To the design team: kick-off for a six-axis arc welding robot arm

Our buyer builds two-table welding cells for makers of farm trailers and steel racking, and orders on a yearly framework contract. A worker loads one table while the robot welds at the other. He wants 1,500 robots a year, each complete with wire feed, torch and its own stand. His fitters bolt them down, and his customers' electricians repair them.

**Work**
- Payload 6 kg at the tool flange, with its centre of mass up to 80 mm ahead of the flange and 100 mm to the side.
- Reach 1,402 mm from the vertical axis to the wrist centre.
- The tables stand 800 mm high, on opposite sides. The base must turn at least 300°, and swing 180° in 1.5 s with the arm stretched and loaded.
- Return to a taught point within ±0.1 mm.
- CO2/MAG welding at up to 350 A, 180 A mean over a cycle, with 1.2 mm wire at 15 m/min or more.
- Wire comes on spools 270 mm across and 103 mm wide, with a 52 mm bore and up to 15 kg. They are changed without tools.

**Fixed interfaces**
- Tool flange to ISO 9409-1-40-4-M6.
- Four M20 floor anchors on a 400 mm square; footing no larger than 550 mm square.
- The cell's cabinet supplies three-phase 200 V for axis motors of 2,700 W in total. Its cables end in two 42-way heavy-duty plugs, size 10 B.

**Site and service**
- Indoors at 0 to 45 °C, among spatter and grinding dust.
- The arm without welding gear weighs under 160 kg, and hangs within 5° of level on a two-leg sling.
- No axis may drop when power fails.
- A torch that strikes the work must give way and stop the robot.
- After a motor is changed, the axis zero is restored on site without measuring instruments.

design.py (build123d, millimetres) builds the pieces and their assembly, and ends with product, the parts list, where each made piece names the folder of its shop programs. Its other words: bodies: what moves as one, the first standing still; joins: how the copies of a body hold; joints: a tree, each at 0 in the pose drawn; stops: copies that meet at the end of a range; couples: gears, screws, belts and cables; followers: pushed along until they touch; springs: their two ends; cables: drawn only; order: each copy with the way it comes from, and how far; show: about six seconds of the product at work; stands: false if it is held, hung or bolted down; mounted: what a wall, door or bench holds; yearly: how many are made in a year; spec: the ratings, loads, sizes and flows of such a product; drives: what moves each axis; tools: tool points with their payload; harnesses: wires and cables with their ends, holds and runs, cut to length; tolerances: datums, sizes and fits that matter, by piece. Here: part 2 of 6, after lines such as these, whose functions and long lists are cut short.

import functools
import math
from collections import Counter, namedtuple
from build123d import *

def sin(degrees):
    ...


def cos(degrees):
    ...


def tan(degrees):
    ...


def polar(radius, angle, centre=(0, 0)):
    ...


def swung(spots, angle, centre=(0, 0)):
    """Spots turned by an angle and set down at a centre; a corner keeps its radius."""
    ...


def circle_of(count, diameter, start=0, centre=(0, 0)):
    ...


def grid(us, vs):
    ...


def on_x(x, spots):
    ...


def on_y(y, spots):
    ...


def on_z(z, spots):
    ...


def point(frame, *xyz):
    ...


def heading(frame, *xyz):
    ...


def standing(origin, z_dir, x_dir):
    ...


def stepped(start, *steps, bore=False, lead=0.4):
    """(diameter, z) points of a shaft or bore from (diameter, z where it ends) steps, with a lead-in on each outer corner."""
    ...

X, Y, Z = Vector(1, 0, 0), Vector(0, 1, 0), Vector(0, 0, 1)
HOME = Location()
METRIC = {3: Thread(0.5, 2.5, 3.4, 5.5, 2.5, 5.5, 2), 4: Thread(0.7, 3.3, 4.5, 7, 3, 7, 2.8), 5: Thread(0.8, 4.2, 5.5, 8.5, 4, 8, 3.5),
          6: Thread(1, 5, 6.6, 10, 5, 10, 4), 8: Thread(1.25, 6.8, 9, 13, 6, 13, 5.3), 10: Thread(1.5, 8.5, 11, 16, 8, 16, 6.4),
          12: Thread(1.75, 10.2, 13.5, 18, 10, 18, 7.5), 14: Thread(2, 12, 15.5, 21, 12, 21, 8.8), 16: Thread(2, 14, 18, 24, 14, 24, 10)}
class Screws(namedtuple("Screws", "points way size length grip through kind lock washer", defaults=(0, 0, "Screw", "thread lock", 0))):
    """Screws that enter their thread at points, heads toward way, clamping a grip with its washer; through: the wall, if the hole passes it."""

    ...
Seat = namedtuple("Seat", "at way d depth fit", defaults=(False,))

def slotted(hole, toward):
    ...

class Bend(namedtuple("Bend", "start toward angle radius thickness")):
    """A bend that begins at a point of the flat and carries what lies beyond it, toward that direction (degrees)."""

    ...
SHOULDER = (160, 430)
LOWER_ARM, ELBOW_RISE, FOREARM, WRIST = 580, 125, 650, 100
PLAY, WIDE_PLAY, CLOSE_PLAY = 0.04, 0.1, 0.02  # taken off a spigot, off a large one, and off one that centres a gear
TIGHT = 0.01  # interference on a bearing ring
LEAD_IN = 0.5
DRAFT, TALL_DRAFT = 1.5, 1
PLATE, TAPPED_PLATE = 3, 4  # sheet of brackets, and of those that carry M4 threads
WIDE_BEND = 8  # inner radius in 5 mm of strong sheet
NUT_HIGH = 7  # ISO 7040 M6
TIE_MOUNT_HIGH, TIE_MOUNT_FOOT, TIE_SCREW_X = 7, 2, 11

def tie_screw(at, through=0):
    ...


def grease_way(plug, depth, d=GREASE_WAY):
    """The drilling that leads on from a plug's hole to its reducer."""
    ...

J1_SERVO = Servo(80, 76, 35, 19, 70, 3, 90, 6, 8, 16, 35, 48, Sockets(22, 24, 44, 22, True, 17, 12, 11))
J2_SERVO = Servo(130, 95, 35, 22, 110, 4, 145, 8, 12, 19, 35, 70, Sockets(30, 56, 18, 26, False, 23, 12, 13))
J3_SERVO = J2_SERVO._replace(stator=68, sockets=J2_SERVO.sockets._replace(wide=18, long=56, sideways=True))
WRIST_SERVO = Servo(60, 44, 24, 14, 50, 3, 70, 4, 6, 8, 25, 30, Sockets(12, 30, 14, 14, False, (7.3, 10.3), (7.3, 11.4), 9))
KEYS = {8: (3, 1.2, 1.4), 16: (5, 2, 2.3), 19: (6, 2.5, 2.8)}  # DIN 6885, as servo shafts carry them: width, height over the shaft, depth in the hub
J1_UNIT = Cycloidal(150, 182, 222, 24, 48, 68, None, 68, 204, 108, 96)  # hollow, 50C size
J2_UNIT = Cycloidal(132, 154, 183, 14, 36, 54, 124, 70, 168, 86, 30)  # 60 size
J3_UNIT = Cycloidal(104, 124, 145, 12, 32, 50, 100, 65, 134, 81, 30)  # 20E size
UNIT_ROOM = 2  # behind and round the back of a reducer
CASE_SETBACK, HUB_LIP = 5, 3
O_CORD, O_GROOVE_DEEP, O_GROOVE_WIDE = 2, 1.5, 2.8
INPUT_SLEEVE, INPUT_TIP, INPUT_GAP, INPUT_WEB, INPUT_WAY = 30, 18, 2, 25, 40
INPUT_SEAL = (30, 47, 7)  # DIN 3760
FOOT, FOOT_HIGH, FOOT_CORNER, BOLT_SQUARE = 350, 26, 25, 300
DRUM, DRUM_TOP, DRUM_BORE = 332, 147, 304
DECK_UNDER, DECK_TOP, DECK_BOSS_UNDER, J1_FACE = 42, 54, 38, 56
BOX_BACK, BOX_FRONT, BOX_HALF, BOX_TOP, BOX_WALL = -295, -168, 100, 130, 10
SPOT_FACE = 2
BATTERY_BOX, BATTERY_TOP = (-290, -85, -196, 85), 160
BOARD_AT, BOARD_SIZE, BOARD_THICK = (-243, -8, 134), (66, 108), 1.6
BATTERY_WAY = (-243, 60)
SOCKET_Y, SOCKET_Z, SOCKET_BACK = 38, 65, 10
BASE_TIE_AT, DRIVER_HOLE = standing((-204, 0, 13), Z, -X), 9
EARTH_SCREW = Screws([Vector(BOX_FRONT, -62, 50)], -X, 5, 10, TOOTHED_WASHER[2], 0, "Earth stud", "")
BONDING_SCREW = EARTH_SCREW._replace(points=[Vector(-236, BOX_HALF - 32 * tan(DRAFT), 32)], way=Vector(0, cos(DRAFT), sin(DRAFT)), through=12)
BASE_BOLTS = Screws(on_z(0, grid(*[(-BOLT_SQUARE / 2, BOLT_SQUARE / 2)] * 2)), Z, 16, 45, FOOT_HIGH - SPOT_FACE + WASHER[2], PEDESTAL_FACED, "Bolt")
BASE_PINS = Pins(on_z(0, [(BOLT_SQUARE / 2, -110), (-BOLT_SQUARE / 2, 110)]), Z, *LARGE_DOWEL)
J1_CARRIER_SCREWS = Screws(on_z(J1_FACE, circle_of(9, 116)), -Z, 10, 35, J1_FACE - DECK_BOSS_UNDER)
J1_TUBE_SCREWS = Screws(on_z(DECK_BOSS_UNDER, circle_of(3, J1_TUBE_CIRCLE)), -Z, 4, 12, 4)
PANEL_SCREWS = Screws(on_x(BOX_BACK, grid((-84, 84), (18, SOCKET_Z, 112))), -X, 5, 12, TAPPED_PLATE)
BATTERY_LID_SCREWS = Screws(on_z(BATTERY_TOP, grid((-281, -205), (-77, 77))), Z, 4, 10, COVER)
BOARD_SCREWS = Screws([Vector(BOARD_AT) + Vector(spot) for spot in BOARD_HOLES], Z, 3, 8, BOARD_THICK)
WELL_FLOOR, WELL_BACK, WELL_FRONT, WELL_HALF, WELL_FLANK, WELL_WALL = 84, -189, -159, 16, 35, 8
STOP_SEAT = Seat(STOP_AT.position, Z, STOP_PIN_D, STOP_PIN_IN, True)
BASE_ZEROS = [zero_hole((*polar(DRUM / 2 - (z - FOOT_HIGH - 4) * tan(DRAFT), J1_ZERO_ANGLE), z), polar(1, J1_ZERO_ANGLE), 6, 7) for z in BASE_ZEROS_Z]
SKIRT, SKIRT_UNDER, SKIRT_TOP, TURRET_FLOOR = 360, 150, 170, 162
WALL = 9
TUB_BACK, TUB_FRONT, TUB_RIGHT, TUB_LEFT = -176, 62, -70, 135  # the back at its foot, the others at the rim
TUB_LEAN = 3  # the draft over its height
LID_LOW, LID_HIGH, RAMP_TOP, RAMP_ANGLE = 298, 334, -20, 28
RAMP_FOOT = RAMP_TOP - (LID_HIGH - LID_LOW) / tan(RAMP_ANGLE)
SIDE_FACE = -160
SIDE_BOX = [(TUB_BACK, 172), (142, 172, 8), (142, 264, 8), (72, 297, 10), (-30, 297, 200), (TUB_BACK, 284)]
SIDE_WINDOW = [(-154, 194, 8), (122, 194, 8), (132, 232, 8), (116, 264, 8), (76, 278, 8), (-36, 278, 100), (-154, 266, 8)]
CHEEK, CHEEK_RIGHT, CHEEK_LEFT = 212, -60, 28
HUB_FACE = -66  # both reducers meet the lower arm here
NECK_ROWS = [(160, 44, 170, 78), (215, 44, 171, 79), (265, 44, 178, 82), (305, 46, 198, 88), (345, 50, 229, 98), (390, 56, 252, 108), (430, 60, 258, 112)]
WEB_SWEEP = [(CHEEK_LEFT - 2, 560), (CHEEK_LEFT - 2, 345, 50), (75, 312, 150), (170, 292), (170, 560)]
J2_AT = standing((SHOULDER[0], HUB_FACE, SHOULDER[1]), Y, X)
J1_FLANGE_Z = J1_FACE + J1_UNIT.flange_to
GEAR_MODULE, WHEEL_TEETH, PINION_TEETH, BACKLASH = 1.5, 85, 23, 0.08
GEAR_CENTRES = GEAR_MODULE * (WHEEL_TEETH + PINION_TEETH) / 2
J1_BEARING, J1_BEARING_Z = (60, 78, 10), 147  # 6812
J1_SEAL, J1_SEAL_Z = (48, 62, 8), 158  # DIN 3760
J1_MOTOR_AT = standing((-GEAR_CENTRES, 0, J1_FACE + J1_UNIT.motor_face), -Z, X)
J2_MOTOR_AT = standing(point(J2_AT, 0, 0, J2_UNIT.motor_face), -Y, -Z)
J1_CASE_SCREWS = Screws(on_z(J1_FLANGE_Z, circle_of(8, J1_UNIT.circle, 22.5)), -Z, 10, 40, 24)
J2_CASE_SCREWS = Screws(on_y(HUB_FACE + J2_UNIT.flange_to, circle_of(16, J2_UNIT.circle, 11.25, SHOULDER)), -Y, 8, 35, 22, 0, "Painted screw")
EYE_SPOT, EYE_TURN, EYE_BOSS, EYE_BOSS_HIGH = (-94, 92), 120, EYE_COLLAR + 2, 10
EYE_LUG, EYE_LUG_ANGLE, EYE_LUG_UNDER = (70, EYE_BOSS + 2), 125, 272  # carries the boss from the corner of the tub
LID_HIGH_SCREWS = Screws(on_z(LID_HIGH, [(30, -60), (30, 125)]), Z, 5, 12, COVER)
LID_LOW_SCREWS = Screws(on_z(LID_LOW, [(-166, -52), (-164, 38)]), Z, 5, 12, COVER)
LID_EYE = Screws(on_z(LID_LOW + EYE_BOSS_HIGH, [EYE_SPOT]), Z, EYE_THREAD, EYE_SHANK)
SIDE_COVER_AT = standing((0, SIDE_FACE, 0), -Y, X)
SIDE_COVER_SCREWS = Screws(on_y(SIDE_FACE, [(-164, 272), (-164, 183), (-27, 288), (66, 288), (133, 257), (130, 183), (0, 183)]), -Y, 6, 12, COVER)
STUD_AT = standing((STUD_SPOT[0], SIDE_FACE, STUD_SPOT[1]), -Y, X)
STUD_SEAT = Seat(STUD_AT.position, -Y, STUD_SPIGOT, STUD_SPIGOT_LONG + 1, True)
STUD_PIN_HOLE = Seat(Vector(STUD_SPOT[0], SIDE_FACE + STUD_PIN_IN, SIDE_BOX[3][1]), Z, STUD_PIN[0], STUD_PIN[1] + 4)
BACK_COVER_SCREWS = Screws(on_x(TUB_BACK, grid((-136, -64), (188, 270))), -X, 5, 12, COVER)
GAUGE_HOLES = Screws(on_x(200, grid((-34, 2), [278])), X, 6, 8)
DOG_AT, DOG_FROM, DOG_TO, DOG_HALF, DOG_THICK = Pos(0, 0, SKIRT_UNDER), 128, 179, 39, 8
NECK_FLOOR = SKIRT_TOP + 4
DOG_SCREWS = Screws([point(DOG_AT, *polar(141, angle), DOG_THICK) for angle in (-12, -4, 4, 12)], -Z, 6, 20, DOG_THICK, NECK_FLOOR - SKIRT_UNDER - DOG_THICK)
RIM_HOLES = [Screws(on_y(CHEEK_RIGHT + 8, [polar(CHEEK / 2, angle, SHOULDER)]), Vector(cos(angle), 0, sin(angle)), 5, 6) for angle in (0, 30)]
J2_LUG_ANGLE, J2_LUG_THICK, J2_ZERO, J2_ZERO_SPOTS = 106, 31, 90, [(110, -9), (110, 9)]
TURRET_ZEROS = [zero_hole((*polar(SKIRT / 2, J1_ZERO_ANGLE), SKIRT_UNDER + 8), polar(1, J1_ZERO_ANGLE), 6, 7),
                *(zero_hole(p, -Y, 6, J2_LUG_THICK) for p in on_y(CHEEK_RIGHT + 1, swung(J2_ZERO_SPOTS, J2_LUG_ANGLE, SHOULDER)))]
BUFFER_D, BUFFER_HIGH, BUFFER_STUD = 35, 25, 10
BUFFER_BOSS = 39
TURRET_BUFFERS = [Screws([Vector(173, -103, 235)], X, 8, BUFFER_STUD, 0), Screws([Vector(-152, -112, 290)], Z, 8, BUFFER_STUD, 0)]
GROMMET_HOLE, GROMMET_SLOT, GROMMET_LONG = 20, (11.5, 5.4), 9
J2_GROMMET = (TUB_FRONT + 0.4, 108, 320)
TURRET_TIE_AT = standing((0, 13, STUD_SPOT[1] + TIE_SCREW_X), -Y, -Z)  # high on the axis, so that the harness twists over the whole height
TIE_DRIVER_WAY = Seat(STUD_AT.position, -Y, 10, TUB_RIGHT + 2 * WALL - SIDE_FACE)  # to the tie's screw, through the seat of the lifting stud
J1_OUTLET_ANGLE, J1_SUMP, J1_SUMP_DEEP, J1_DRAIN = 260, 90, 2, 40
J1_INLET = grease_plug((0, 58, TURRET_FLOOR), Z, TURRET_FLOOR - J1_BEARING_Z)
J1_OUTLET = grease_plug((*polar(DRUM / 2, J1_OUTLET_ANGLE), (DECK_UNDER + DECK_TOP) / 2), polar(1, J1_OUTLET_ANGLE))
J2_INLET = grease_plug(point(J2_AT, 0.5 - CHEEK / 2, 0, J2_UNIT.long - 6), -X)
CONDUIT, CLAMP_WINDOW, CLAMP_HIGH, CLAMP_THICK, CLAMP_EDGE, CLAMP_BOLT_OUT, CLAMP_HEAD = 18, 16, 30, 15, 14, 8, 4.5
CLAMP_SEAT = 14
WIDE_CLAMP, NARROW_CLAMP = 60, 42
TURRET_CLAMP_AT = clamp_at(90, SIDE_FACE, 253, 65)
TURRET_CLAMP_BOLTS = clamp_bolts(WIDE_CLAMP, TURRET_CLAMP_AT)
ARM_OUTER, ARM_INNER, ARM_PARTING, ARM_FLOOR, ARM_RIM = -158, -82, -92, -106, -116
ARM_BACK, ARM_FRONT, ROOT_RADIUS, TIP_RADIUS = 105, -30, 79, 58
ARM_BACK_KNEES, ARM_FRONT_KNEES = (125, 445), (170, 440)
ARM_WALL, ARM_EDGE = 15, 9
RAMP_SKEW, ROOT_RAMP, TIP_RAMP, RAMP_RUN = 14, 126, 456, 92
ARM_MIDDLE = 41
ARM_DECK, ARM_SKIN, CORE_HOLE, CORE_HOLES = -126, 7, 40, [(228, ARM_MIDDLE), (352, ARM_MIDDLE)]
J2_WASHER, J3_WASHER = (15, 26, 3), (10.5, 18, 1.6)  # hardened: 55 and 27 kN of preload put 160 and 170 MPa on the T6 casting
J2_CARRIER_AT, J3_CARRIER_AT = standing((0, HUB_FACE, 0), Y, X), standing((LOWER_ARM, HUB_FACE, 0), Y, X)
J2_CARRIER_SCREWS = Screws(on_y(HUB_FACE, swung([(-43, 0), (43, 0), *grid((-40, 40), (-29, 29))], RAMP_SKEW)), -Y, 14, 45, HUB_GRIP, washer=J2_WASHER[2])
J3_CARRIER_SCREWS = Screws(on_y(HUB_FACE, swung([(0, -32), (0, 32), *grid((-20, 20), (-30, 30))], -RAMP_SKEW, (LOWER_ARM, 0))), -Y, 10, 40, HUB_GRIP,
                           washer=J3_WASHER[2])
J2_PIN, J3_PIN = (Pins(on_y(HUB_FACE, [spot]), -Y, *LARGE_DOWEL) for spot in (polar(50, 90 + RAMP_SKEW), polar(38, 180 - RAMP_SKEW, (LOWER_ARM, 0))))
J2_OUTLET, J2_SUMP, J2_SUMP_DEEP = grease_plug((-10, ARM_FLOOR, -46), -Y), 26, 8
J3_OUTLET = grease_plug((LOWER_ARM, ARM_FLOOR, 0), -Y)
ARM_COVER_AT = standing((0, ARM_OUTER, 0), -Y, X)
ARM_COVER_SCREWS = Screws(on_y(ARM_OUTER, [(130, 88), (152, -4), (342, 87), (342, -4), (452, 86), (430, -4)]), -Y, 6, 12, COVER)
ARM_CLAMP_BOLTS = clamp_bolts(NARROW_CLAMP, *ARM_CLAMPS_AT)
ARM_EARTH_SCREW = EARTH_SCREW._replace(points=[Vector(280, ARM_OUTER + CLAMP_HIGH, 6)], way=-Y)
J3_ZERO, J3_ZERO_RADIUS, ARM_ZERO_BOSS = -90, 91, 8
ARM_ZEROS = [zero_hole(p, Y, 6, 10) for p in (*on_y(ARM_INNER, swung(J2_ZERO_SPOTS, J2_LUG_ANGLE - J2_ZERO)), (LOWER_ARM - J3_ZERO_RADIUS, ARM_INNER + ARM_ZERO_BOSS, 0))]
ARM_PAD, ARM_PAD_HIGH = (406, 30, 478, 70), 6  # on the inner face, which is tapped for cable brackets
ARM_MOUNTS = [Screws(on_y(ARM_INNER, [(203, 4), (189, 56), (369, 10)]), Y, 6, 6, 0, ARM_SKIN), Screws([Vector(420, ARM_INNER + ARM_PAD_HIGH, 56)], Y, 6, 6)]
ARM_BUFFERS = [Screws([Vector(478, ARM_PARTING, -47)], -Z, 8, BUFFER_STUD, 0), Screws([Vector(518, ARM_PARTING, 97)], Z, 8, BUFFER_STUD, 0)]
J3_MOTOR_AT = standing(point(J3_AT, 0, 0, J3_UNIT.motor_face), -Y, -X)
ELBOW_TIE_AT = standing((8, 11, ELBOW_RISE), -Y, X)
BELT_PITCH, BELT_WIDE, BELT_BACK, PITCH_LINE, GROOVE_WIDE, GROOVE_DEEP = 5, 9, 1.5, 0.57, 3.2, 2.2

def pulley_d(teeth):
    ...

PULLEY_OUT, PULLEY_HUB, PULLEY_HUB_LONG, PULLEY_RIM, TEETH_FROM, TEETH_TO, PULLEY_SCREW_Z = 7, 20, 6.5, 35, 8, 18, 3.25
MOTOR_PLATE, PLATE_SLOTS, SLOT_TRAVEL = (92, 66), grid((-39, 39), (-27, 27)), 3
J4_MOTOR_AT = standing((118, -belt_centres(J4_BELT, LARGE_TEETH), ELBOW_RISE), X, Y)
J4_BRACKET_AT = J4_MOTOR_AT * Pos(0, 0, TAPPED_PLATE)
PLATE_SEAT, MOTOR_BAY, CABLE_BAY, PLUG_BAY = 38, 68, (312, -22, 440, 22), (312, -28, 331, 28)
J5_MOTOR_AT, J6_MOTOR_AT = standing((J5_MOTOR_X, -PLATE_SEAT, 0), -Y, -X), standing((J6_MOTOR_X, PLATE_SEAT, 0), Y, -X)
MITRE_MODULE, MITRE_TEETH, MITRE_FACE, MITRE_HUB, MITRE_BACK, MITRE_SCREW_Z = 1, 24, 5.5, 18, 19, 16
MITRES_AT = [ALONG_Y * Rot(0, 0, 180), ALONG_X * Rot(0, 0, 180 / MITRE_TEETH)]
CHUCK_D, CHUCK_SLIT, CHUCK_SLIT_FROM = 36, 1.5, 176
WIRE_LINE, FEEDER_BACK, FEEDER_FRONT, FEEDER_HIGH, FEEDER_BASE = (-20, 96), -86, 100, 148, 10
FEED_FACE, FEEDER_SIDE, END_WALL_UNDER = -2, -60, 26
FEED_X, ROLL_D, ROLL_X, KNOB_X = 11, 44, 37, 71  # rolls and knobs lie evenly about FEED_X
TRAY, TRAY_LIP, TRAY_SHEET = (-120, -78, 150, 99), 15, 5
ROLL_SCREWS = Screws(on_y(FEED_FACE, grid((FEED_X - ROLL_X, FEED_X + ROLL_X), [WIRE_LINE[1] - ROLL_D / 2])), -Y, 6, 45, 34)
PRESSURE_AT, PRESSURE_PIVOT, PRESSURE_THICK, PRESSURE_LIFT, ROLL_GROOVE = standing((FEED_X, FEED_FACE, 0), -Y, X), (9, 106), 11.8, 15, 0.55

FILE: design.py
NOSE_HALF, NOSE_UNDER, NOSE_TOP, NOSE_LONG, NOSE_CORNER, NOSE_LEAD = 9, 116, 126, 44, 2, 3.5
UPPER_ROLL_SCREWS = [ROLL_SCREWS._replace(points=[p + Z * ROLL_D], through=PRESSURE_THICK) for p in ROLL_SCREWS.points]
PIVOT_D, PIVOT_HEAD, PIVOT_THREAD, END_PLAY = 7, (11, 2.7), (5, 7), 0.1  # shoulder screws DIN 923 M5
ARM_SHOULDER, COVER_SHOULDER = 12, 4
PRESSURE_PIVOTS = Screws([point(PRESSURE_AT, way * PRESSURE_PIVOT[0], PRESSURE_PIVOT[1], END_PLAY - ARM_SHOULDER) for way in (-1, 1)], -Y, *PIVOT_THREAD)
ROD_PIVOT, ROD_D, ROD_STEM, ROD_PLAY, ROD_PIN, ROD_THREAD, ROD_SWING = (-36, 72), 8, 6, 0.2, (4, 24), 20, 90
RODS_AT = [Pos(FEED_X + way * KNOB_X, *ROD_PIVOT) for way in (-1, 1)]
CLEVIS_FROM = KNOB_X - 10
ROD_PINS_AT = [standing((FEED_X + way * CLEVIS_FROM, *ROD_PIVOT), X * way, Y) for way in (-1, 1)]
SEAT_Z, SEAT_THICK, SEAT_DROP, SEAT_LIFT = NOSE_TOP - ROD_PIVOT[1], 4, 2, 3  # along the rod, from its pin
PRESSURE_WIRE, PRESSURE_COIL, PRESSURE_COILS, PRESSURE_FREE, PRESSURE_FITTED = 2, 13, 6, 30.5, 26  # 20 N/mm
GRIP_D, GRIP_LONG, GRIP_KNURL, GRIP_THREAD = 20, 52, 30, 18
GRIP_POCKET = PRESSURE_FITTED - SEAT_LIFT
ON_NOSE, ON_SEAT, OVER_SEAT = (Pos(0, 0, SEAT_Z + rise) for rise in (0, SEAT_THICK, SEAT_THICK + SEAT_LIFT))
TENSION_ROD = stepped(-6, (ROD_D, SEAT_Z - SEAT_DROP), (ROD_STEM, 96)), []
GRIP_ENGAGED = TENSION_ROD[0][-1][1] - OVER_SEAT.position.Z - GRIP_POCKET
SPRING_SEAT = stepped(0, (17, SEAT_THICK), (8.6, 8), lead=0.3), [(ROD_STEM + ROD_PLAY, z) for z in (0, 8)]
PRESSURE_KNOB = stepped(0, (GRIP_D, GRIP_LONG), lead=0.8), []
GRIP_BORES = [Seat(Z * 0, -Z, PRESSURE_COIL + 1, GRIP_POCKET), Seat(Z * 0, -Z, ROD_STEM, GRIP_POCKET + GRIP_THREAD)]
GRIP_CORE = Seat(Z * 0, -Z, METRIC[ROD_STEM].core, GRIP_POCKET + GRIP_THREAD + 3)
# The smoked hood folds down on two shoulder screws; a squeezed rubber washer on each keeps it where it is put.
HOOD_AT, HOOD_SHEET, HOOD_LAP, HOOD_RELIEF, HOOD_UNDER, HOOD_SWING = standing((0, FEEDER_SIDE, 0), -Y, X), 2, 24, 3, 22, 90
HOOD_BENDS = [Bend(start, toward, -90, HOOD_SHEET, HOOD_SHEET) for start, toward in (((FEEDER_BACK, 0), 180), ((FEEDER_FRONT, 0), 0), ((0, FEEDER_HIGH), 90))]
HOOD_KNUCKLE, HOOD_WASHER, OUTLET_NOTCH = 8, (7.4, 14, 2.5), (11, 74, 116)
HOOD_HINGE = (FEEDER_SIDE + HOOD_KNUCKLE, END_WALL_UNDER + HOOD_KNUCKLE)
HOOD_PIVOTS = [Screws(on_x(x, [HOOD_HINGE]), X * way, *PIVOT_THREAD) for x, way in ((FEEDER_BACK, -1), (FEEDER_FRONT, 1))]
# A pinion on the gear motor's output turns both lower rolls, and each of them the roll above it.
FEED_MODULE, ROLL_TEETH, FEED_PINION_TEETH, ROLL_AXLE, FEED_SHAFT = 1, 44, 32, 10, 10
FEED_PINION = Vector(FEED_X, FEED_FACE, WIRE_LINE[1] - ROLL_D / 2 - math.sqrt((FEED_MODULE * (ROLL_TEETH + FEED_PINION_TEETH) / 2) ** 2 - ROLL_X**2))


def in_mesh(driver, driver_teeth, centre):
    """The place of a roll, turned so that its teeth stand in the gaps of its driver."""
    toward = point(driver.inverse(), centre)
    angle = math.degrees(math.atan2(toward.Y, toward.X))
    return driver * Pos(toward) * Rot(0, 0, angle + 180 + (180 + angle * driver_teeth) / ROLL_TEETH)


FEED_PINION_AT = standing(FEED_PINION, -Y, X)
LOWER_ROLLS_AT = [in_mesh(FEED_PINION_AT, FEED_PINION_TEETH, p) for p in ROLL_SCREWS.points]
ROLLS_AT = LOWER_ROLLS_AT + [in_mesh(at, ROLL_TEETH, screws.points[0]) for at, screws in zip(LOWER_ROLLS_AT, UPPER_ROLL_SCREWS)]
FEEDER_SCREWS = Screws(on_z(-TRAY_SHEET, [(-75, 73), (-75, 38), (-37, -52), (-8, -52)]), Z, 6, 25, FEEDER_BASE + TRAY_SHEET, NUT_HIGH)
FEEDER_SOCKETS = on_x(FEEDER_FRONT + 12, [(6, 30), (6, 56)])  # M12
SUPPORT_Y, SUPPORT_WIDE, SUPPORT_FROM, CURL_X, CURL_RADIUS, CURL_ANGLE, CURL_TAIL = -44, 68, -86, -240, 32, 170, 10
SUPPORT_AT = Pos(0, SUPPORT_Y, -TRAY_SHEET - TAPPED_PLATE)
SUPPORT_BEND = Bend((CURL_X, 0), 180, -CURL_ANGLE, CURL_RADIUS, TAPPED_PLATE)
SUPPORT_SCREWS = Screws([point(SUPPORT_AT, -110, y, 0) for y in (-24, 24)], Z, 6, 18, TRAY_SHEET + TAPPED_PLATE, NUT_HIGH)
WELD_CABLE, SADDLE_SQUEEZE = 14.5, 0.5  # each saddle grips the cable in a rubber lining
SADDLE, SADDLE_WIDE, SADDLE_SPAN, SADDLE_STRIP = 20, 14, 40, 1.5
SADDLES_AT = [Pos(x, SUPPORT_Y - 6, -TRAY_SHEET) for x in (-215, -170)]
SADDLE_SCREWS = Screws([point(at, 0, y, 0) for at in SADDLES_AT for y in (-SADDLE_SPAN / 2, SADDLE_SPAN / 2)], Z, 4, 6, SADDLE_STRIP, TAPPED_PLATE)
TRAY_LANE, TRAY_TIES_X, TIE_SLOT = -69, (-62, 104), (8, 5)  # two ties hold the cable on the tray, each through a slot and round the edge
INLET_THREAD = Screws(on_x(FEEDER_BACK, [WIRE_LINE]), -X, 12, 10)
# The outlet is screwed to the frame by its flange, and its slit end clamps the torch cable's power pin.
# The gas enters the pin between two O-rings, well behind the bolt of the welding cable
OUTLET_FLANGE, OUTLET_SPIGOT, OUTLET_SLIT_X, POWER_PIN, POWER_PIN_FROM, POWER_PIN_TO, GAS_X, PIN_RINGS_X = 6, 12, 133, 14, 108, 200, 120, (113.5, 126.5)
OUTLET_SCREWS = Screws(on_x(FEEDER_FRONT, swung(grid((-19, 19), (-10, 10)), 0, WIRE_LINE)), X, 5, 16, OUTLET_FLANGE, 12)
POWER_PIN_SCREW = Screws([Vector(143, WIRE_LINE[0] + CHUCK_SLIT / 2, WIRE_LINE[1] + 12)], -Y, 5, 20, 10.5, 9)
PIN_COLLAR, PIN_COLLAR_LONG = 20, 6  # on the pin's inner end, trapped between the shells of the sleeve
WELD_STUD, WELD_WASHER = (138, WIRE_LINE[0] - 14, WIRE_LINE[1] - 21), (8.4, 18, 2)  # DIN 6796
VALVE_AT, VALVE_SIZE, VALVE_PORT_Z, COIL_HIGH = Pos(50, WIRE_LINE[0], 0), (36, 22, 22), 16, 24
VALVE_SCREWS = Screws([point(VALVE_AT, x, 0, 0) for x in (-10, 10)], -Z, 4, 10, TRAY_SHEET)
GAS_PORT = Vector(GAS_X, WIRE_LINE[0], WIRE_LINE[1] - 33)
WELD_BOLT = Screws([Vector(WELD_STUD)], -Y, 8, 20, WELD_WASHER[2], 0, "Bolt", "")

# ---------------------------------------------------------------- reel stand
POST, POST_WALL, POST_CORNER, POST_X, POST_PAD, POST_FROM, POST_TO = 50, 3, 5, -26, 138, 218, 478
POST_BOLTS = Screws(on_y(POST_PAD, grid([POST_X], (244, 286))), Y, 10, 65, POST, 0, "Bolt")
POST_SLEEVE = (11, 18, POST - 2 * POST_WALL - 0.5)
REEL, REEL_SHEET, REEL_BRACKET = (-62, 527), 5, (-126, 2, 582)
REEL_FACE = POST_PAD + POST + 2
REEL_BRACKET_AT = standing((0, REEL_FACE, 0), -Y, X)
REEL_BRACKET_BEND = Bend((0, POST_TO + 2 * REEL_SHEET), -90, 90, REEL_SHEET, REEL_SHEET)
OUTLET_ANGLE, OUTLET_REACH, OUTLET_ASIDE, OUTLET_WIDE, OUTLET_TAB, OUTLET_HOLE = 138, 235, 62, 70, 84, 16.5
OUTLET_ARM_AT = standing((REEL[0], REEL_FACE + REEL_SHEET, REEL[1]), -Y, X)
OUTLET_BEND = Bend(swung([(OUTLET_REACH, OUTLET_ASIDE)], OUTLET_ANGLE)[0], OUTLET_ANGLE, -90, WIDE_BEND, REEL_SHEET)
REEL_AT = standing((REEL[0], REEL_FACE + REEL_SHEET, REEL[1]), Y, X)
HUB_PLATE, HUB_PLATE_THICK = 96, 12
FELT_D, FELT = 74, 4  # a brake felt on each side of the spool
SPOOL_D, SPOOL_WIDE, SPOOL_BORE, SPOOL_CORE, SPOOL_CHEEK, COIL_D = 270, 103, 52, 150, 6, 200
SPOOL_FROM = HUB_PLATE_THICK + FELT
# The spindle takes spools to ISO 544: bore from 50.5, 100 to 103 wide. The knob sets a spring on the brake plate, which two flats keep from turning.
SPINDLE_D, SPINDLE_TO, STEM_D, STEM_FLATS, KNOB_THREAD = 50, SPOOL_FROM + 100, 20, 16, 12
BRAKE_PLATE_Z = SPOOL_FROM + SPOOL_WIDE + FELT
SPRING_WIRE, SPRING_D, SPRING_COILS, SPRING_FREE, SPRING_FITTED = 2.5, 30, 2.5, 28, 18  # 76 N and 1.4 N m as fitted
KNOB_Z, KNOB_HIGH, KNOB_POCKET = BRAKE_PLATE_Z + PLATE + 4, 24, SPRING_FITTED - 4
SPINDLE = stepped(HUB_PLATE_THICK, (SPINDLE_D, SPINDLE_TO), (STEM_D, KNOB_Z), (KNOB_THREAD, KNOB_Z + KNOB_HIGH + 2), lead=1), []
HUB_BOLTS = Screws(on_y(REEL_FACE + REEL_SHEET, circle_of(3, 72, 90, REEL)), -Y, 8, 20, 2 * REEL_SHEET, HUB_PLATE_THICK, "Bolt")
SPINDLE_BOLT = Screws([point(REEL_AT, 0, 0, HUB_PLATE_THICK)], -Y, 12, 45, 2 * REEL_SHEET + HUB_PLATE_THICK, 0, "Bolt")
GUARD_D, GUARD_DEEP, GUARD_WALL, GUARD_DRAFT, GUARD_CORNER, GUARD_HOLE = 316, 112, 2, 3, 14, 100
WIRE_SLOT, WIRE_SLOT_FROM, WIRE_SLOT_ANGLE = 48, 38, OUTLET_ANGLE + 31  # where the wire leaves the cover
GUARD_SCREWS = Screws(on_y(REEL_FACE + REEL_SHEET, [polar(r, a, REEL) for r, a in ((75, 140), (75, 175), (125, 153))]), Y, 4, 6, GUARD_WALL, REEL_SHEET, lock="nylon patch")
OUTLET_OUT = SPOOL_FROM + SPOOL_WIDE / 2
OUTLET_AT = standing(point(OUTLET_ARM_AT, *swung([(OUTLET_REACH + WIDE_BEND + REEL_SHEET, OUTLET_ASIDE)], OUTLET_ANGLE)[0], -OUTLET_OUT),
                     (cos(OUTLET_ANGLE), 0, sin(OUTLET_ANGLE)), Y)
OUTLET_BOOT, OUTLET_THREAD_LONG = 250, 12


# ---------------------------------------------------------------- motor fastenings
def motor_screws(servo, at, length, through=0):
    return Screws([point(at, *spot) for spot in circle_of(4, servo.circle, 45)], heading(at, -Z), servo.screw, length, servo.flange, through)


def input_screw(servo, at):
    return Screws([point(at, 0, 0, servo.shaft_long)], heading(at, Z), 6, 35, INPUT_WEB)


def hub_screw(at, hub, z):
    """A set screw through a hub, onto the key of an 8 mm shaft."""
    wall = hub / 2 - WRIST_SERVO.shaft / 2 - KEYS[WRIST_SERVO.shaft][1]
    return Screws([point(at, hub / 2, 0, z)], heading(at, X), 3, 4, 4 - wall, wall, "Set screw")


def pulley_screw(at=HOME):
    return hub_screw(at, PULLEY_HUB, PULLEY_SCREW_Z)


def mitre_screw(at=HOME):
    return hub_screw(at, MITRE_HUB, MITRE_SCREW_Z)


def wrist_motor_screws(at=HOME):
    return motor_screws(WRIST_SERVO, at, 10, TAPPED_PLATE)


J1_MOTOR_SCREWS = motor_screws(J1_SERVO, J1_MOTOR_AT, 16)
J2_MOTOR_SCREWS, J3_MOTOR_SCREWS = motor_screws(J2_SERVO, J2_MOTOR_AT, 30), motor_screws(J3_SERVO, J3_MOTOR_AT, 30)
J4_PLATE_SCREWS = Screws([point(J4_BRACKET_AT, *spot) for spot in PLATE_SLOTS], -X, 4, 8, TAPPED_PLATE, TAPPED_PLATE)
J5_PLATE_SCREWS, J6_PLATE_SCREWS = (Screws([point(at, *spot) for spot in PLATE_SLOTS], heading(at, Z), 4, 10, TAPPED_PLATE) for at in (J5_MOTOR_AT, J6_MOTOR_AT))
ON_SHAFT = Pos(0, 0, PULLEY_OUT)
J5_PULLEY_AT = standing((FOREARM, -PLATE_SEAT, 0), -Y, X) * ON_SHAFT
J6_PULLEY_AT = MITRES_AT[0] * Pos(0, 0, PLATE_SEAT) * ON_SHAFT
J2_INPUT_SCREW, J3_INPUT_SCREW = input_screw(J2_SERVO, J2_MOTOR_AT), input_screw(J3_SERVO, J3_MOTOR_AT)
J4_MOTOR_SCREWS, J5_MOTOR_SCREWS, J6_MOTOR_SCREWS = (wrist_motor_screws(at) for at in (J4_MOTOR_AT, J5_MOTOR_AT, J6_MOTOR_AT))
PULLEY_SCREWS = [pulley_screw(at) for at in (J4_MOTOR_AT * ON_SHAFT, J5_MOTOR_AT * ON_SHAFT, J6_MOTOR_AT * ON_SHAFT, J5_PULLEY_AT, J6_PULLEY_AT)]
BASE_TIE_SCREW, TURRET_TIE_SCREW, ELBOW_TIE_SCREW = tie_screw(BASE_TIE_AT, BASE_TIE_AT.position.Z), tie_screw(TURRET_TIE_AT), tie_screw(ELBOW_TIE_AT)
MITRE_SCREWS = [mitre_screw(at) for at in MITRES_AT]


# ---------------------------------------------------------------- sketches and features
CUT = Mode.SUBTRACT


def level(z):
    return Plane.XY.offset(z)


def side(y):
    """The plane of (x, z) sketches; they grow toward -y."""
    return Plane.XZ.offset(-y)


def across(x):
    """The plane of (y, z) sketches; they grow toward +x."""
    return Plane.YZ.offset(x)


def outline(corners):
    """A face inside corners (u, v), or (u, v, radius) where they are rounded."""
    spots, turns = [Vector(c[0], c[1]) for c in corners], []
    for k, corner in enumerate(corners):
        here = spots[k]
        if len(corner) < 3 or not corner[2]:
            turns.append([here])
            continue
        back, on = (spots[k - 1] - here).normalized(), (spots[(k + 1) % len(spots)] - here).normalized()
        half, radius = back.get_angle(on) / 2, corner[2]
        turns.append([here + back * radius / tan(half), here + (back + on).normalized() * (radius / sin(half) - radius), here + on * radius / tan(half)])
    edges = []
    for turn, following in zip(turns, turns[1:] + turns[:1]):
        if len(turn) == 3:
            edges.append(Edge.make_three_point_arc(*turn))
        if (following[0] - turn[-1]).length > 1e-6:
            edges.append(Edge.make_line(turn[-1], following[0]))
    face = Face(Wire(edges))
    return face if face.normal_at().Z > 0 else outline(corners[::-1])


def rect(u0, v0, u1, v1, radius=0):
    return outline([(u0, v0, radius), (u1, v0, radius), (u1, v1, radius), (u0, v1, radius)])


def oblong(wide, high, radius=0, at=(0, 0), angle=0):
    return Pos(*at) * Rot(0, 0, angle) * rect(-wide / 2, -high / 2, wide / 2, high / 2, radius)


def disc(d, at=(0, 0)):
    return Face(Wire.make_circle(d / 2, Plane((*at, 0))))


def discs(d, spots):
    return [disc(d, spot) for spot in spots]


def pierced(face, *holes):
    return face.cut(*holes).faces()[0]


def screw_holes(screws, at=HOME):
    return discs(METRIC[screws.size].clear, screws.spots(at))


def prism(plane, sketch, amount, taper=0, mode=Mode.ADD):
    faces = sketch if isinstance(sketch, list) else sketch.faces()
    return extrude([plane * face for face in faces], abs(amount), plane.z_dir * math.copysign(1, amount), taper=taper, mode=mode)


def soft_prism(plane, sketch, amount, radius, taper=0, both=False, mode=Mode.ADD):
    """An extrusion whose far edge, or both edges, are rounded."""
    with BuildPart() as lump:
        extrude(plane * sketch if amount > 0 else -(plane * sketch), abs(amount), taper=taper)
        ends = lump.faces().filter_by(plane).sort_by(Axis(plane.origin, plane.z_dir * amount))
        fillet(ends[-1].edges() + (ends[0].edges() if both else []), radius)
    add(lump.part, mode=mode)


def spun(corners, at=HOME, mode=Mode.ADD):
    """Revolves (radius, z) corners about the z of a place."""
    revolve(at * (Plane.XZ * outline(corners)), Axis(at.position, heading(at, Z)), mode=mode)


def turned(outside, bore=(), at=HOME, mode=Mode.ADD):
    inside = bore or [(0, outside[0][1]), (0, outside[-1][1])]
    spun([(d / 2, z) for d, z in [*outside, *inside[::-1]]], at, mode)


def rods(points, way, d, length, mode=Mode.ADD):
    add([Solid.make_cylinder(d / 2, length, Plane(p, z_dir=way)) for p in points], mode=mode)


def tap(*patterns, at=HOME):
    for screws in (pattern.seen_from(at) for pattern in patterns):
        rods(screws.points, -screws.way, screws.size, screws.thread_depth, CUT)
        if not screws.through:
            rods(screws.points, -screws.way, METRIC[screws.size].core, screws.drill_depth, CUT)


def clear(*patterns, at=HOME):
    for screws in (pattern.seen_from(at) for pattern in patterns):
        rods(screws.points, screws.way, METRIC[screws.size].clear, screws.grip, CUT)


def head_seats(screws, d, depth, at=HOME):
    """Counterbores or spot faces for the heads and their washers."""
    screws = screws.seen_from(at)
    return [Seat(p + screws.way * (screws.grip + depth), screws.way, d, depth + screws.washer) for p in screws.points]


def sink(seats):
    tools = []
    for seat in seats:
        mouth = Plane(seat.at, z_dir=-seat.way)
        tools.append(Solid.make_cylinder(seat.d / 2, seat.depth, mouth))
        if seat.fit:
            tools.append(Solid.make_cone(seat.d / 2 + LEAD_IN, seat.d / 2, LEAD_IN, mouth))
    for tool in tools:
        add(tool, mode=CUT)


def drill(*holes):
    """Blind holes that end in the drill's point."""
    for hole in holes:
        radius = hole.d / 2
        spun([(0, 0), (radius, 0), (radius, hole.depth), (0, hole.depth + radius * tan(31))], Location(Plane(hole.at, z_dir=-hole.way)), CUT)


def cut_slots(*slots):
    for (start, stop), way, d, depth in slots:
        prism(Plane((start + stop) / 2, stop - start, way), oblong((stop - start).length + d, d, d / 2), -depth, mode=CUT)


def fold(flat, thickness, bends):
    """Extrudes a flat pattern and bends it, the outermost bend first."""
    sheet, far = Solid.extrude(flat, Z * thickness), 2000
    for bend in bends:
        frame = Pos(*bend.start) * Rot(0, 0, bend.toward)
        kept, carried = (sheet.cut(frame * Solid.make_box(far, far, far, Plane((x, -far / 2, -far / 2)))) for x in (0, bend.allowance - far))
        hinge = Axis(point(frame, 0, 0, thickness + bend.radius if bend.angle > 0 else -bend.radius), heading(frame, 0, -bend.angle, 0))
        root = [f for f in kept.faces() if abs(point(frame.inverse(), f.center()).X) < 1e-5]
        carried = carried.translate(heading(frame, -bend.allowance, 0, 0)).rotate(hinge, abs(bend.angle))
        sheet = kept.fuse(*(Solid.revolve(f, abs(bend.angle), hinge) for f in root), carried, tol=1e-4)
    add(sheet)

def tooth_gap(module, teeth, backlash):
    """One flank of an involute gap of 20 degrees that is centred on x, from the root outward: (radius, half angle)."""
    pitch = module * teeth / 2
    base, root = pitch * cos(20), pitch - 1.25 * module

    def involute(radius):
        pressure = math.acos(min(base / radius, 1))
        return math.degrees(math.tan(pressure) - pressure)

    start = max(base, root + 0.2 * module)
    radii = [root, start, (start + pitch + 1.1 * module) / 2, pitch + 1.1 * module]
    return [(r, 90 / teeth + math.degrees(backlash / 2 / pitch) + involute(r) - involute(pitch)) for r in radii]


def gap_wire(left, right):
    return Wire([Edge.make_line(right[0], left[0]), Edge.make_line(*left[:2]), Edge.make_three_point_arc(*left[1:]),
                 Edge.make_line(left[-1], right[-1]), Edge.make_three_point_arc(*right[:0:-1]), Edge.make_line(right[1], right[0])])


def spur_gaps(teeth, module=GEAR_MODULE):
    flank = tooth_gap(module, teeth, BACKLASH)
    gap = Face(gap_wire(*([Vector(polar(r, way * a)) for r, a in flank] for way in (-1, 1))))
    return [Rot(0, 0, 360 * k / teeth) * gap for k in range(teeth)]


def belt_grooves(teeth):
    return [oblong(2 * GROOVE_DEEP + GROOVE_WIDE, GROOVE_WIDE, GROOVE_WIDE / 2, polar((pulley_d(teeth) + GROOVE_WIDE) / 2, a), a)
            for a in (360 * k / teeth for k in range(teeth))]


def tie_post(at, high):
    prism(Plane(at), rect(-8, -7, TIE_SCREW_X + 7, 7, 5), -high, -2)


def harness_notch(at, reach):
    """The way for the conduit through a wall, open toward the cover."""
    prism(Plane(at), outline([(-21, -40), (21, -40), (21, 22, 20), (-21, 22, 20)]), reach, mode=CUT)


# ---------------------------------------------------------------- base
@functools.cache
def base_skin():
    with BuildPart() as skin:
        soft_prism(level(0), oblong(FOOT, FOOT, FOOT_CORNER), FOOT_HIGH, 3, DRAFT)
        top = DRUM / 2 - (DRUM_TOP - FOOT_HIGH) * tan(DRAFT)
        spun([(0, 1), (DRUM / 2 + 5, 1), (DRUM / 2 + 5, FOOT_HIGH - 0.5), (DRUM / 2, FOOT_HIGH + 1, 5), (top, DRUM_TOP, 2), (0, DRUM_TOP)])
        soft_prism(level(0), rect(BOX_BACK - 20, -BOX_HALF, -100, BOX_HALF, 10), BOX_TOP, 8, DRAFT)
        fillet(skin.edges(Select.NEW), 3)
        prism(across(BOX_BACK), oblong(FOOT, FOOT), -30, mode=CUT)
        prism(level(BOX_TOP - 1), rect(*BATTERY_BOX, 10), BATTERY_TOP - BOX_TOP + 1, DRAFT)
        fillet(skin.edges(Select.NEW), 3)
    return skin.part


def stop_well(top, wall=0):
    """The room in which the stop pin bends; with a wall, the metal round it."""
    with BuildPart() as well:
        loft([level(WELL_FLOOR + rise) * rect(WELL_BACK - wall - rise * tan(DRAFT), -half, WELL_FRONT + rise * tan(DRAFT), half, 4)
              for rise in (0, top - WELL_FLOOR) for half in [WELL_HALF + wall + rise * tan(WELL_FLANK)]], ruled=True)
        if wall:
            extrude(well.faces().sort_by(Axis.Z)[0], WELL_FLOOR - DECK_UNDER + 2)
    return well.part


@functools.cache
def base_casting():
    with BuildPart() as casting:
        add(base_skin())
        rim, boss = DRUM_BORE / 2, J1_UNIT.carrier / 2 + 10
        spun([(0, J1_FACE + 4), (boss, J1_FACE + 4, 2), (boss + 4, DECK_TOP, 4), (rim - 2, DECK_TOP, 8), (rim + 1, DRUM_TOP + 1), (0, DRUM_TOP + 1)], mode=CUT)
        spun([(0, -1), (rim - 1, -1), (rim - 3, DECK_UNDER, 8), (76, DECK_UNDER, 4), (72, DECK_BOSS_UNDER), (0, DECK_BOSS_UNDER)], mode=CUT)
        room = BOX_HALF - BOX_WALL - 2
        soft_prism(level(BOX_WALL), rect(BOX_BACK + 18, -room, BOX_FRONT, room, 10), BOX_TOP - 2 * BOX_WALL - 2, 6, both=True, mode=CUT)
        prism(across(BOX_BACK), oblong(148, 92, 8, (0, SOCKET_Z)), 30, mode=CUT)  # window for the sockets
        prism(across(-190), rect(-45, BOX_WALL + 2, 45, DECK_UNDER - 2, 8), 65, mode=CUT)  # cable tunnel
        add(stop_well(BOX_TOP - 4, WELL_WALL))
        add(stop_well(DRUM_TOP + 1), mode=CUT)
        x0, y0, x1, y1 = BATTERY_BOX
        soft_prism(level(BATTERY_TOP), rect(x0 + 9, y0 + 15, x1 - 9, y1 - 13, 8), BOX_TOP - 2 - BATTERY_TOP, 3, 2, mode=CUT)
        prism(level(BOX_TOP - 3), discs(9, BOARD_SCREWS.spots()), BOARD_AT[2] - BOX_TOP + 3, 5)
        prism(level(BOX_TOP + 5), oblong(44, 16, 7, BATTERY_WAY), -25, mode=CUT)
        tie_post(BASE_TIE_AT, 4)
        for z, way in ((DECK_TOP - 1, 1), (DECK_UNDER + 1, -1)):  # rib for the grease outlet
            prism(level(z), Rot(0, 0, J1_OUTLET_ANGLE) * rect(66, -9, rim + 4, 9), 4 * way, 30)
    return casting.part


BASE_SEATS = [Seat(Vector(0, 0, J1_FACE + 4), Z, J1_UNIT.carrier, 4, True), Seat(Z * J1_FACE, Z, J1_SUMP, J1_SUMP_DEEP),
              Seat(Z * (J1_FACE - J1_SUMP_DEEP), Z, J1_SEAL[0] + WIDE_PLAY, J1_FACE - J1_SUMP_DEEP - DECK_BOSS_UNDER, True),
              Seat(Z * DECK_BOSS_UNDER, -Z, J1_SEAL[0] + 2 * O_GROOVE_WIDE, O_GROOVE_DEEP), *(Seat(p + Z * FOOT_HIGH, Z, 34, SPOT_FACE) for p in BASE_BOLTS.points)]
BASE_WAYS = [grease_way(J1_OUTLET, DRUM / 2 - J1_DRAIN, 8), Seat(Vector(*polar(J1_DRAIN, J1_OUTLET_ANGLE), J1_FACE - J1_SUMP_DEEP), Z, 6, 6),
             Seat(Vector(BASE_TIE_SCREW.points[0].X, 0, BOX_TOP), Z, DRIVER_HOLE, BOX_WALL + 4)]
BASE_TAPS = [J1_TUBE_SCREWS, PANEL_SCREWS, BATTERY_LID_SCREWS, BOARD_SCREWS, BASE_TIE_SCREW, EARTH_SCREW, BONDING_SCREW, J1_OUTLET]
BASE_PIN_HOLE = BASE_PINS.holes(-1)[0]
BASE_PIN_SLOT = slotted(BASE_PINS.holes(-1)[1], BASE_PIN_HOLE.at)


def make_base():
    with BuildPart() as base:
        add(base_casting())
        sink([*BASE_SEATS, STOP_SEAT])
        drill(*BASE_WAYS, *BASE_ZEROS, BASE_PIN_HOLE)
        cut_slots(BASE_PIN_SLOT)
        clear(BASE_BOLTS, J1_CARRIER_SCREWS)
        tap(*BASE_TAPS)
    return base.part


# ---------------------------------------------------------------- turret
def tub_plan(inset=0, stretch=0):
    back = TUB_BACK + TUB_LEAN + inset - stretch
    return outline([(TUB_FRONT - inset, TUB_RIGHT + inset, 8), (TUB_FRONT - inset, TUB_LEFT - inset, 8),
                    (-115 + inset / 2 - stretch, TUB_LEFT - inset, 50 - inset), (back, 50 - inset / 2, 110 - inset), (back, TUB_RIGHT + inset, 8)])


def turret_neck(wall=0):
    """The web that carries the shoulder cheek; with a wall, the room inside it."""
    right, left = CHEEK_RIGHT + 2 + wall, TUB_LEFT - 1 - wall
    with BuildPart() as neck:
        loft([level(z) * outline([(back - wall, right), (front - wall, right, 16 - wall), (front - wall, 28 - wall / 2, 60 - wall),
                                  (turn - wall / 2, left, 45 - wall), (back - wall, left)]) for z, back, front, turn in NECK_ROWS])
        prism(across(0), outline([(y - wall, z - wall, *r) for y, z, *r in WEB_SWEEP]), 300, mode=CUT)
        if wall:
            prism(side(200), disc(CHEEK + 6, SHOULDER), 400, mode=CUT)
            prism(level(NECK_FLOOR), oblong(600, 600), -50, mode=CUT)
            prism(level(LID_LOW), rect(0, -200, TUB_FRONT + 2, 200), 200, mode=CUT)
        else:
            fillet([e for e in neck.edges() if e.center().Y > CHEEK_LEFT and e.center().X > TUB_FRONT - 2 and e.bounding_box().min.Z > 285], 6)
    return neck.part


@functools.cache
def turret_casting():
    with BuildPart() as casting:
        hub = J1_UNIT.flange / 2 + 7
        spun([(0, J1_FLANGE_Z), (hub, J1_FLANGE_Z), (hub + 2, SKIRT_UNDER, 6), (SKIRT / 2, SKIRT_UNDER), (SKIRT / 2 - 1, SKIRT_TOP, 6), (0, SKIRT_TOP)])
        spun([(0, SKIRT_TOP - 2), (156, SKIRT_TOP - 2), (112, 212), (0, 212)], Pos(0, 16, 0))  # sloping shoulder on the motor side
        with BuildPart(mode=Mode.PRIVATE) as tub:
            prism(level(SKIRT_UNDER + 6), tub_plan(-TUB_LEAN), LID_HIGH - SKIRT_UNDER - 6, TALL_DRAFT)
            prism(side(200), outline([(-200, LID_LOW), (RAMP_FOOT, LID_LOW), (RAMP_TOP, LID_HIGH, 8), (0, LID_HIGH), (0, 400), (-200, 400)]), 400, mode=CUT)
        add(tub.part)
        fillet([e for e in casting.edges(Select.NEW) if e.bounding_box().min.Z > SKIRT_TOP - 1 and e.center().X < TUB_FRONT - 1 and e.center().Y > TUB_RIGHT + 10], 3)
        prism(side(CHEEK_RIGHT + 10), outline(SIDE_BOX), CHEEK_RIGHT + 10 - SIDE_FACE)
        prism(level(SKIRT_TOP - 4), disc(SKIRT - 16) & rect(TUB_BACK + 1, SIDE_FACE + 1, 134, CHEEK_RIGHT), 10)
        add(turret_neck())
        radius = CHEEK / 2
        spun([(0, CHEEK_RIGHT), (radius, CHEEK_RIGHT, 3), (radius - 1, CHEEK_LEFT, 8), (0, CHEEK_LEFT)], J2_AT * Pos(0, 0, -HUB_FACE))
        spun([(0, -2), (87, -2), (92, -12), (92, -30), (0, -30)], J2_MOTOR_AT, CUT)  # recess for the J2 motor
        prism(side(CHEEK_RIGHT + 1), oblong(30, 56, 5, polar(radius - 4, J2_LUG_ANGLE, SHOULDER), J2_LUG_ANGLE), -J2_LUG_THICK)  # lug for the J2 zero gauge
        soft_prism(across(160), rect(-46, 262, 14, 294, 8), 40, 3)  # pad for the gauge
        fillet(casting.edges(Select.NEW), 5)
        front, rear = (screws.points[0] for screws in TURRET_BUFFERS)
        half = BUFFER_BOSS / 2
        prism(across(front.X), rect(front.Y - half, front.Z - half, -30, front.Z + half, half - 1), -43)
        fillet(casting.edges(Select.NEW), 2)
        rods([rear], -Z, BUFFER_BOSS, 12)
        prism(side(POST_PAD), rect(POST_X - POST / 2, POST_FROM + 6, POST_X + POST / 2, 304, 6), 10)

        with BuildPart(mode=Mode.PRIVATE) as room:
            soft_prism(level(LID_HIGH + 1), tub_plan(WALL), TURRET_FLOOR - LID_HIGH - 1, 5)
            box_room = [(TUB_BACK + 20, 181, 6), (133, 181, 6), (133, 258, 6), (70, 288, 6), (-30, 288, 100), (TUB_BACK + 20, 276, 6)]
            soft_prism(side(TUB_RIGHT), outline(box_room), TUB_RIGHT - SIDE_FACE - 18, 5, both=True)
            prism(side(SIDE_FACE + 30), outline(SIDE_WINDOW), 31)
            prism(side(TUB_RIGHT + 20), [rect(-140, 186, -56, 272, 10), rect(-36, 186, 46, 272, 10)], 30)
            for screws in (LID_HIGH_SCREWS, LID_LOW_SCREWS):
                rods([p + Z * 40 for p in screws.points], -Z, 16, 64, CUT)
            long, wide = EYE_LUG
            prism(level(EYE_LUG_UNDER), oblong(long, wide, wide / 2 - 1, polar((long - wide) / 2, EYE_LUG_ANGLE, EYE_SPOT), EYE_LUG_ANGLE), LID_HIGH + 2 - EYE_LUG_UNDER, mode=CUT)
            rods([STUD_AT.position - Y * 2], Y, 25, STUD_SEAT.depth + 8, CUT)
            rods(POST_BOLTS.points, -Y, 24, 27, CUT)
            rods([rear], -Z, 22, 22, CUT)
            prism(level(TURRET_FLOOR - 1), disc(78), SKIRT_TOP - TURRET_FLOOR + 1, mode=CUT)  # boss for the J1 seal
            prism(level(TURRET_FLOOR - 1), oblong(82, 82, 8, (-GEAR_CENTRES, 0)), J1_MOTOR_AT.position.Z - TURRET_FLOOR + 1, mode=CUT)
        add(room.part, mode=CUT)
        add(turret_neck(WALL + 1), mode=CUT)
        rods(LID_EYE.points, -Z, EYE_BOSS, EYE_BOSS_HIGH + 2)
        prism(Plane(TURRET_TIE_AT), outline([(-8, -8, 5), (20, -8, 5), (20, 12, 10), (-8, TUB_FRONT - 2), (-36, TUB_FRONT - 2), (-8, 12, 10)]), -16)  # rib for the harness tie
        prism(across(TUB_BACK), rect(-130, 196, -76, 262, 8), 30, mode=CUT)  # hand hole at the back
        harness_notch(TURRET_CLAMP_AT, 50)
        prism(Plane(TURRET_CLAMP_AT).offset(-CLAMP_THICK), oblong(WIDE_CLAMP + 2 * CLAMP_EDGE + 4, CLAMP_HIGH + 4), CLAMP_THICK * 1.5 + 2, mode=CUT)
        prism(side(SIDE_FACE + CLAMP_HIGH), discs(CLAMP_SEAT, TURRET_CLAMP_BOLTS.spots(SIDE_COVER_AT)), SIDE_FACE + CLAMP_HIGH - TUB_RIGHT - 4, -DRAFT)
        rods([Vector(J2_GROMMET)], -X, GROMMET_HOLE, 14, CUT)
    return casting.part


def cycloidal_seats(unit, servo, at):
    """The bores of a pitch joint: reducer flange, pilot, back and input gear's way from the arm's side; motor spigot and lip seal from the other."""
    def spot(z):
        return point(at, 0, 0, z)

    mouth, step, floor, spigot = CHEEK_RIGHT - HUB_FACE, unit.case_to + UNIT_ROOM, unit.long + UNIT_ROOM, unit.motor_face - servo.spigot_high - 1
    return ([Seat(spot(mouth), -Y, unit.flange + 2, unit.flange_to - mouth), Seat(spot(unit.flange_to), -Y, unit.body, step - unit.flange_to, True),
             Seat(spot(step), -Y, unit.back + 2 * UNIT_ROOM, floor - step), Seat(spot(floor), -Y, INPUT_WAY, spigot - floor, True)],
            [Seat(spot(unit.motor_face), Y, servo.spigot, servo.spigot_high + 1, True), Seat(spot(spigot), Y, INPUT_SEAL[1], INPUT_SEAL[2], True)])


J1_PILOT_TOP = J1_FACE + J1_UNIT.long + UNIT_ROOM
J2_REDUCER_SEATS, J2_MOTOR_SEATS = cycloidal_seats(J2_UNIT, J2_SERVO, J2_AT)
TURRET_SEATS = [Seat(Vector(0, 0, J1_FLANGE_Z), -Z, J1_UNIT.body, J1_PILOT_TOP - J1_FLANGE_Z, True),
                Seat(Vector(0, 0, J1_PILOT_TOP), -Z, 140, J1_BEARING_Z - J1_PILOT_TOP),
                Seat(Vector(0, 0, J1_BEARING_Z), -Z, J1_BEARING[1] - 2 * TIGHT, J1_BEARING[2] + 0.3, True),
                Seat(Vector(0, 0, J1_SEAL_Z - 0.7), -Z, J1_SEAL[1], J1_SEAL[2] + 0.7, True),
                Seat(Vector(0, 0, J1_SEAL_Z + J1_SEAL[2]), -Z, 52, SKIRT_TOP - J1_SEAL_Z - J1_SEAL[2]),
                Seat(J1_MOTOR_AT.position, Z, J1_SERVO.spigot, 4, True), Seat(point(J1_MOTOR_AT, 0, 0, 4), Z, 42, 36),
                Seat(point(J2_MOTOR_AT, 0, 0, -2), Y, 172, 2)]
TURRET_TAPS = [J1_CASE_SCREWS, J2_CASE_SCREWS, J1_MOTOR_SCREWS, J2_MOTOR_SCREWS, LID_HIGH_SCREWS, LID_LOW_SCREWS, LID_EYE, SIDE_COVER_SCREWS,
               BACK_COVER_SCREWS, GAUGE_HOLES, DOG_SCREWS, POST_BOLTS, TURRET_TIE_SCREW, *TURRET_BUFFERS, J1_INLET, J2_INLET, TURRET_CLAMP_BOLTS]
TURRET_WAY = grease_way(J2_INLET, (CHEEK - J2_UNIT.back) / 2)


def dog_notch():
    return rect(DOG_FROM - 1, -DOG_HALF, SKIRT / 2 + 8, DOG_HALF, 7)


def make_turret():
    with BuildPart() as turret:
        add(turret_casting())
        prism(Plane(DOG_AT), dog_notch(), DOG_THICK, mode=CUT)
        sink([*TURRET_SEATS, *J2_REDUCER_SEATS, *J2_MOTOR_SEATS, STUD_SEAT])
        drill(TURRET_WAY, TIE_DRIVER_WAY, STUD_PIN_HOLE, *TURRET_ZEROS)
        tap(*TURRET_TAPS, *RIM_HOLES)
    return turret.part


# ---------------------------------------------------------------- lower arm
def arm_profile(inset=0):
    """The bowed side view: two hubs, and a beam that lies behind the line between them."""
    def round_end(centre, radius, first, second):
        def touch(knee, way):
            return math.degrees(math.atan2(knee[1], knee[0] - centre) + way * math.acos(radius / math.hypot(knee[0] - centre, knee[1])))

        start = touch(first, 1)
        quarter = (touch(second, -1) - start) % 360 / 4
        return [(*polar(radius / cos(quarter), start + k * quarter, (centre, 0)), radius) for k in (1, 3)]

    back = [(x, ARM_BACK - inset, 200 - inset) for x in ARM_BACK_KNEES]
    front = [(x, ARM_FRONT + inset, 200 + inset) for x in ARM_FRONT_KNEES]
    return outline([*back[::-1], *round_end(0, ROOT_RADIUS - inset, back[0], front[0]), *front, *round_end(LOWER_ARM, TIP_RADIUS - inset, front[1], back[1])])


def buffer_pad():
    half = BUFFER_D / 2 + 1
    return outline([(-half, -half, 5), (half, -half, 5), (half + 0.5, 0), (half, half, 5), (-half, half, 5), (-half - 0.5, 0)])


@functools.cache
def arm_skin():
    with BuildPart() as skin:
        prism(side(ARM_INNER), rect(-100, -100, LOWER_ARM + 80, 120), ARM_INNER - ARM_OUTER)
        for x, way in ((ROOT_RAMP, -1), (TIP_RAMP, 1)):  # the walls fall away toward both hubs
            rise = ARM_RIM - ARM_OUTER
            ramp = [(-way * RAMP_RUN / 5, ARM_OUTER - rise / 5), (way * RAMP_RUN, ARM_RIM, 110), (way * 300, ARM_RIM), (way * 300, ARM_OUTER - rise / 5)]
            prism(Plane(Pos(x, 0, ARM_MIDDLE) * Rot(0, way * RAMP_SKEW, 0) * Pos(0, 0, -200)), outline(ramp), 400, mode=CUT)
        fillet(skin.faces().sort_by(Axis.Y)[0].edges().filter_by(lambda e: abs(e.tangent_at(0).Z) > 0.5), 30)
        prism(side(ARM_PARTING), arm_profile(), ARM_PARTING - ARM_OUTER + 5, DRAFT, Mode.INTERSECT)
        walls = [f for f in skin.faces() if abs(f.normal_at().Y) < 0.1]
        crest = [e for f in skin.faces() if f.normal_at().Y < -0.5 for e in f.edges() if any(e.is_same(w) for wall in walls for w in wall.edges())]
        fillet(crest, ARM_EDGE - 2)
        soft_prism(side(ARM_PARTING), arm_profile(), ARM_PARTING - ARM_INNER, ARM_EDGE, DRAFT)
        for at, unit in ((J2_CARRIER_AT, J2_UNIT), (J3_CARRIER_AT, J3_UNIT)):
            foot = ARM_PARTING - HUB_FACE + 1
            spun([(0, foot), (unit.carrier / 2 + 5.5, foot), (unit.carrier / 2 + 4.5, HUB_LIP), (0, HUB_LIP)], at)
        for screws in ARM_BUFFERS:
            prism(Plane(screws.points[0], X, screws.way), buffer_pad(), -28)
        prism(side(ARM_INNER - 1), disc(24, (ARM_ZEROS[-1].at.X, 0)), -ARM_ZERO_BOSS - 1, 10)
        soft_prism(side(ARM_INNER - 1), rect(*ARM_PAD, 10), -ARM_PAD_HIGH - 1, 2, 10)
    return skin.part


def arm_box(inset=0):
    """The side view of the closed middle, which ends under the cover's skew edges."""
    ends = [(x + way * ((z - ARM_MIDDLE) * tan(RAMP_SKEW) - 6 - inset), z) for x, way in ((ROOT_RAMP, -1), (TIP_RAMP, 1)) for z in (-150 * way, 150 * way)]
    return (outline(ends) & arm_profile(inset + 3)).faces()[0]


def arm_hollow():
    with BuildPart() as hollow:
        soft_prism(side(ARM_INNER - ARM_SKIN), arm_box(ARM_SKIN), ARM_INNER - ARM_DECK - 2 * ARM_SKIN, 5, both=True)
        for screws in (ARM_CLAMP_BOLTS, ARM_EARTH_SCREW):
            rods(screws.points, Y, CLAMP_SEAT - 2, 18, CUT)
        rods(on_y(ARM_DECK, CORE_HOLES), Y, CORE_HOLE, ARM_SKIN + 1)
    return hollow.part


@functools.cache
def arm_casting():
    with BuildPart() as casting:
        add(arm_skin())
        with BuildPart(mode=Mode.PRIVATE) as trough:
            soft_prism(side(ARM_OUTER - 1), arm_profile(ARM_WALL - 3), ARM_OUTER - 1 - ARM_FLOOR, 4, 2)
            soft_prism(side(ARM_FLOOR + 1), arm_box(), ARM_FLOOR + 1 - ARM_DECK, 4, 2, mode=CUT)
            for x, z in ARM_COVER_SCREWS.spots(ARM_COVER_AT):
                prism(side(ARM_FLOOR + 1), oblong(19, 39, 9, (x, z + math.copysign(10, z))), ARM_FLOOR + 3 - ARM_OUTER, 2, CUT)
            prism(side(ARM_OUTER + CLAMP_HIGH), discs(CLAMP_SEAT, ARM_CLAMP_BOLTS.spots(ARM_COVER_AT) + ARM_EARTH_SCREW.spots(ARM_COVER_AT)), -3, -10, CUT)
        add(trough.part, mode=CUT)
        add(arm_hollow(), mode=CUT)
    return casting.part


ARM_SEATS = [Seat(point(J2_CARRIER_AT, 0, 0, HUB_LIP), Y, J2_UNIT.carrier, HUB_LIP, True), Seat(point(J3_CARRIER_AT, 0, 0, HUB_LIP), Y, J3_UNIT.carrier, HUB_LIP, True),
             *head_seats(J2_CARRIER_SCREWS, J2_WASHER[1] + 1, 22), *head_seats(J3_CARRIER_SCREWS, J3_WASHER[1] + 1, 30),
             Seat(J2_CARRIER_AT.position, Y, J2_SUMP, J2_SUMP_DEEP)]
ARM_TAPS = [ARM_COVER_SCREWS, ARM_CLAMP_BOLTS, ARM_EARTH_SCREW, *ARM_BUFFERS, J2_OUTLET, J3_OUTLET, *ARM_MOUNTS]
ARM_PIN_SLOTS = [slotted(pin.holes(-1)[0], at.position) for pin, at in ((J2_PIN, J2_CARRIER_AT), (J3_PIN, J3_CARRIER_AT))]
TO_SUMP = J2_CARRIER_AT.position - J2_OUTLET.points[0] - Y * J2_OUTLET.thread_depth
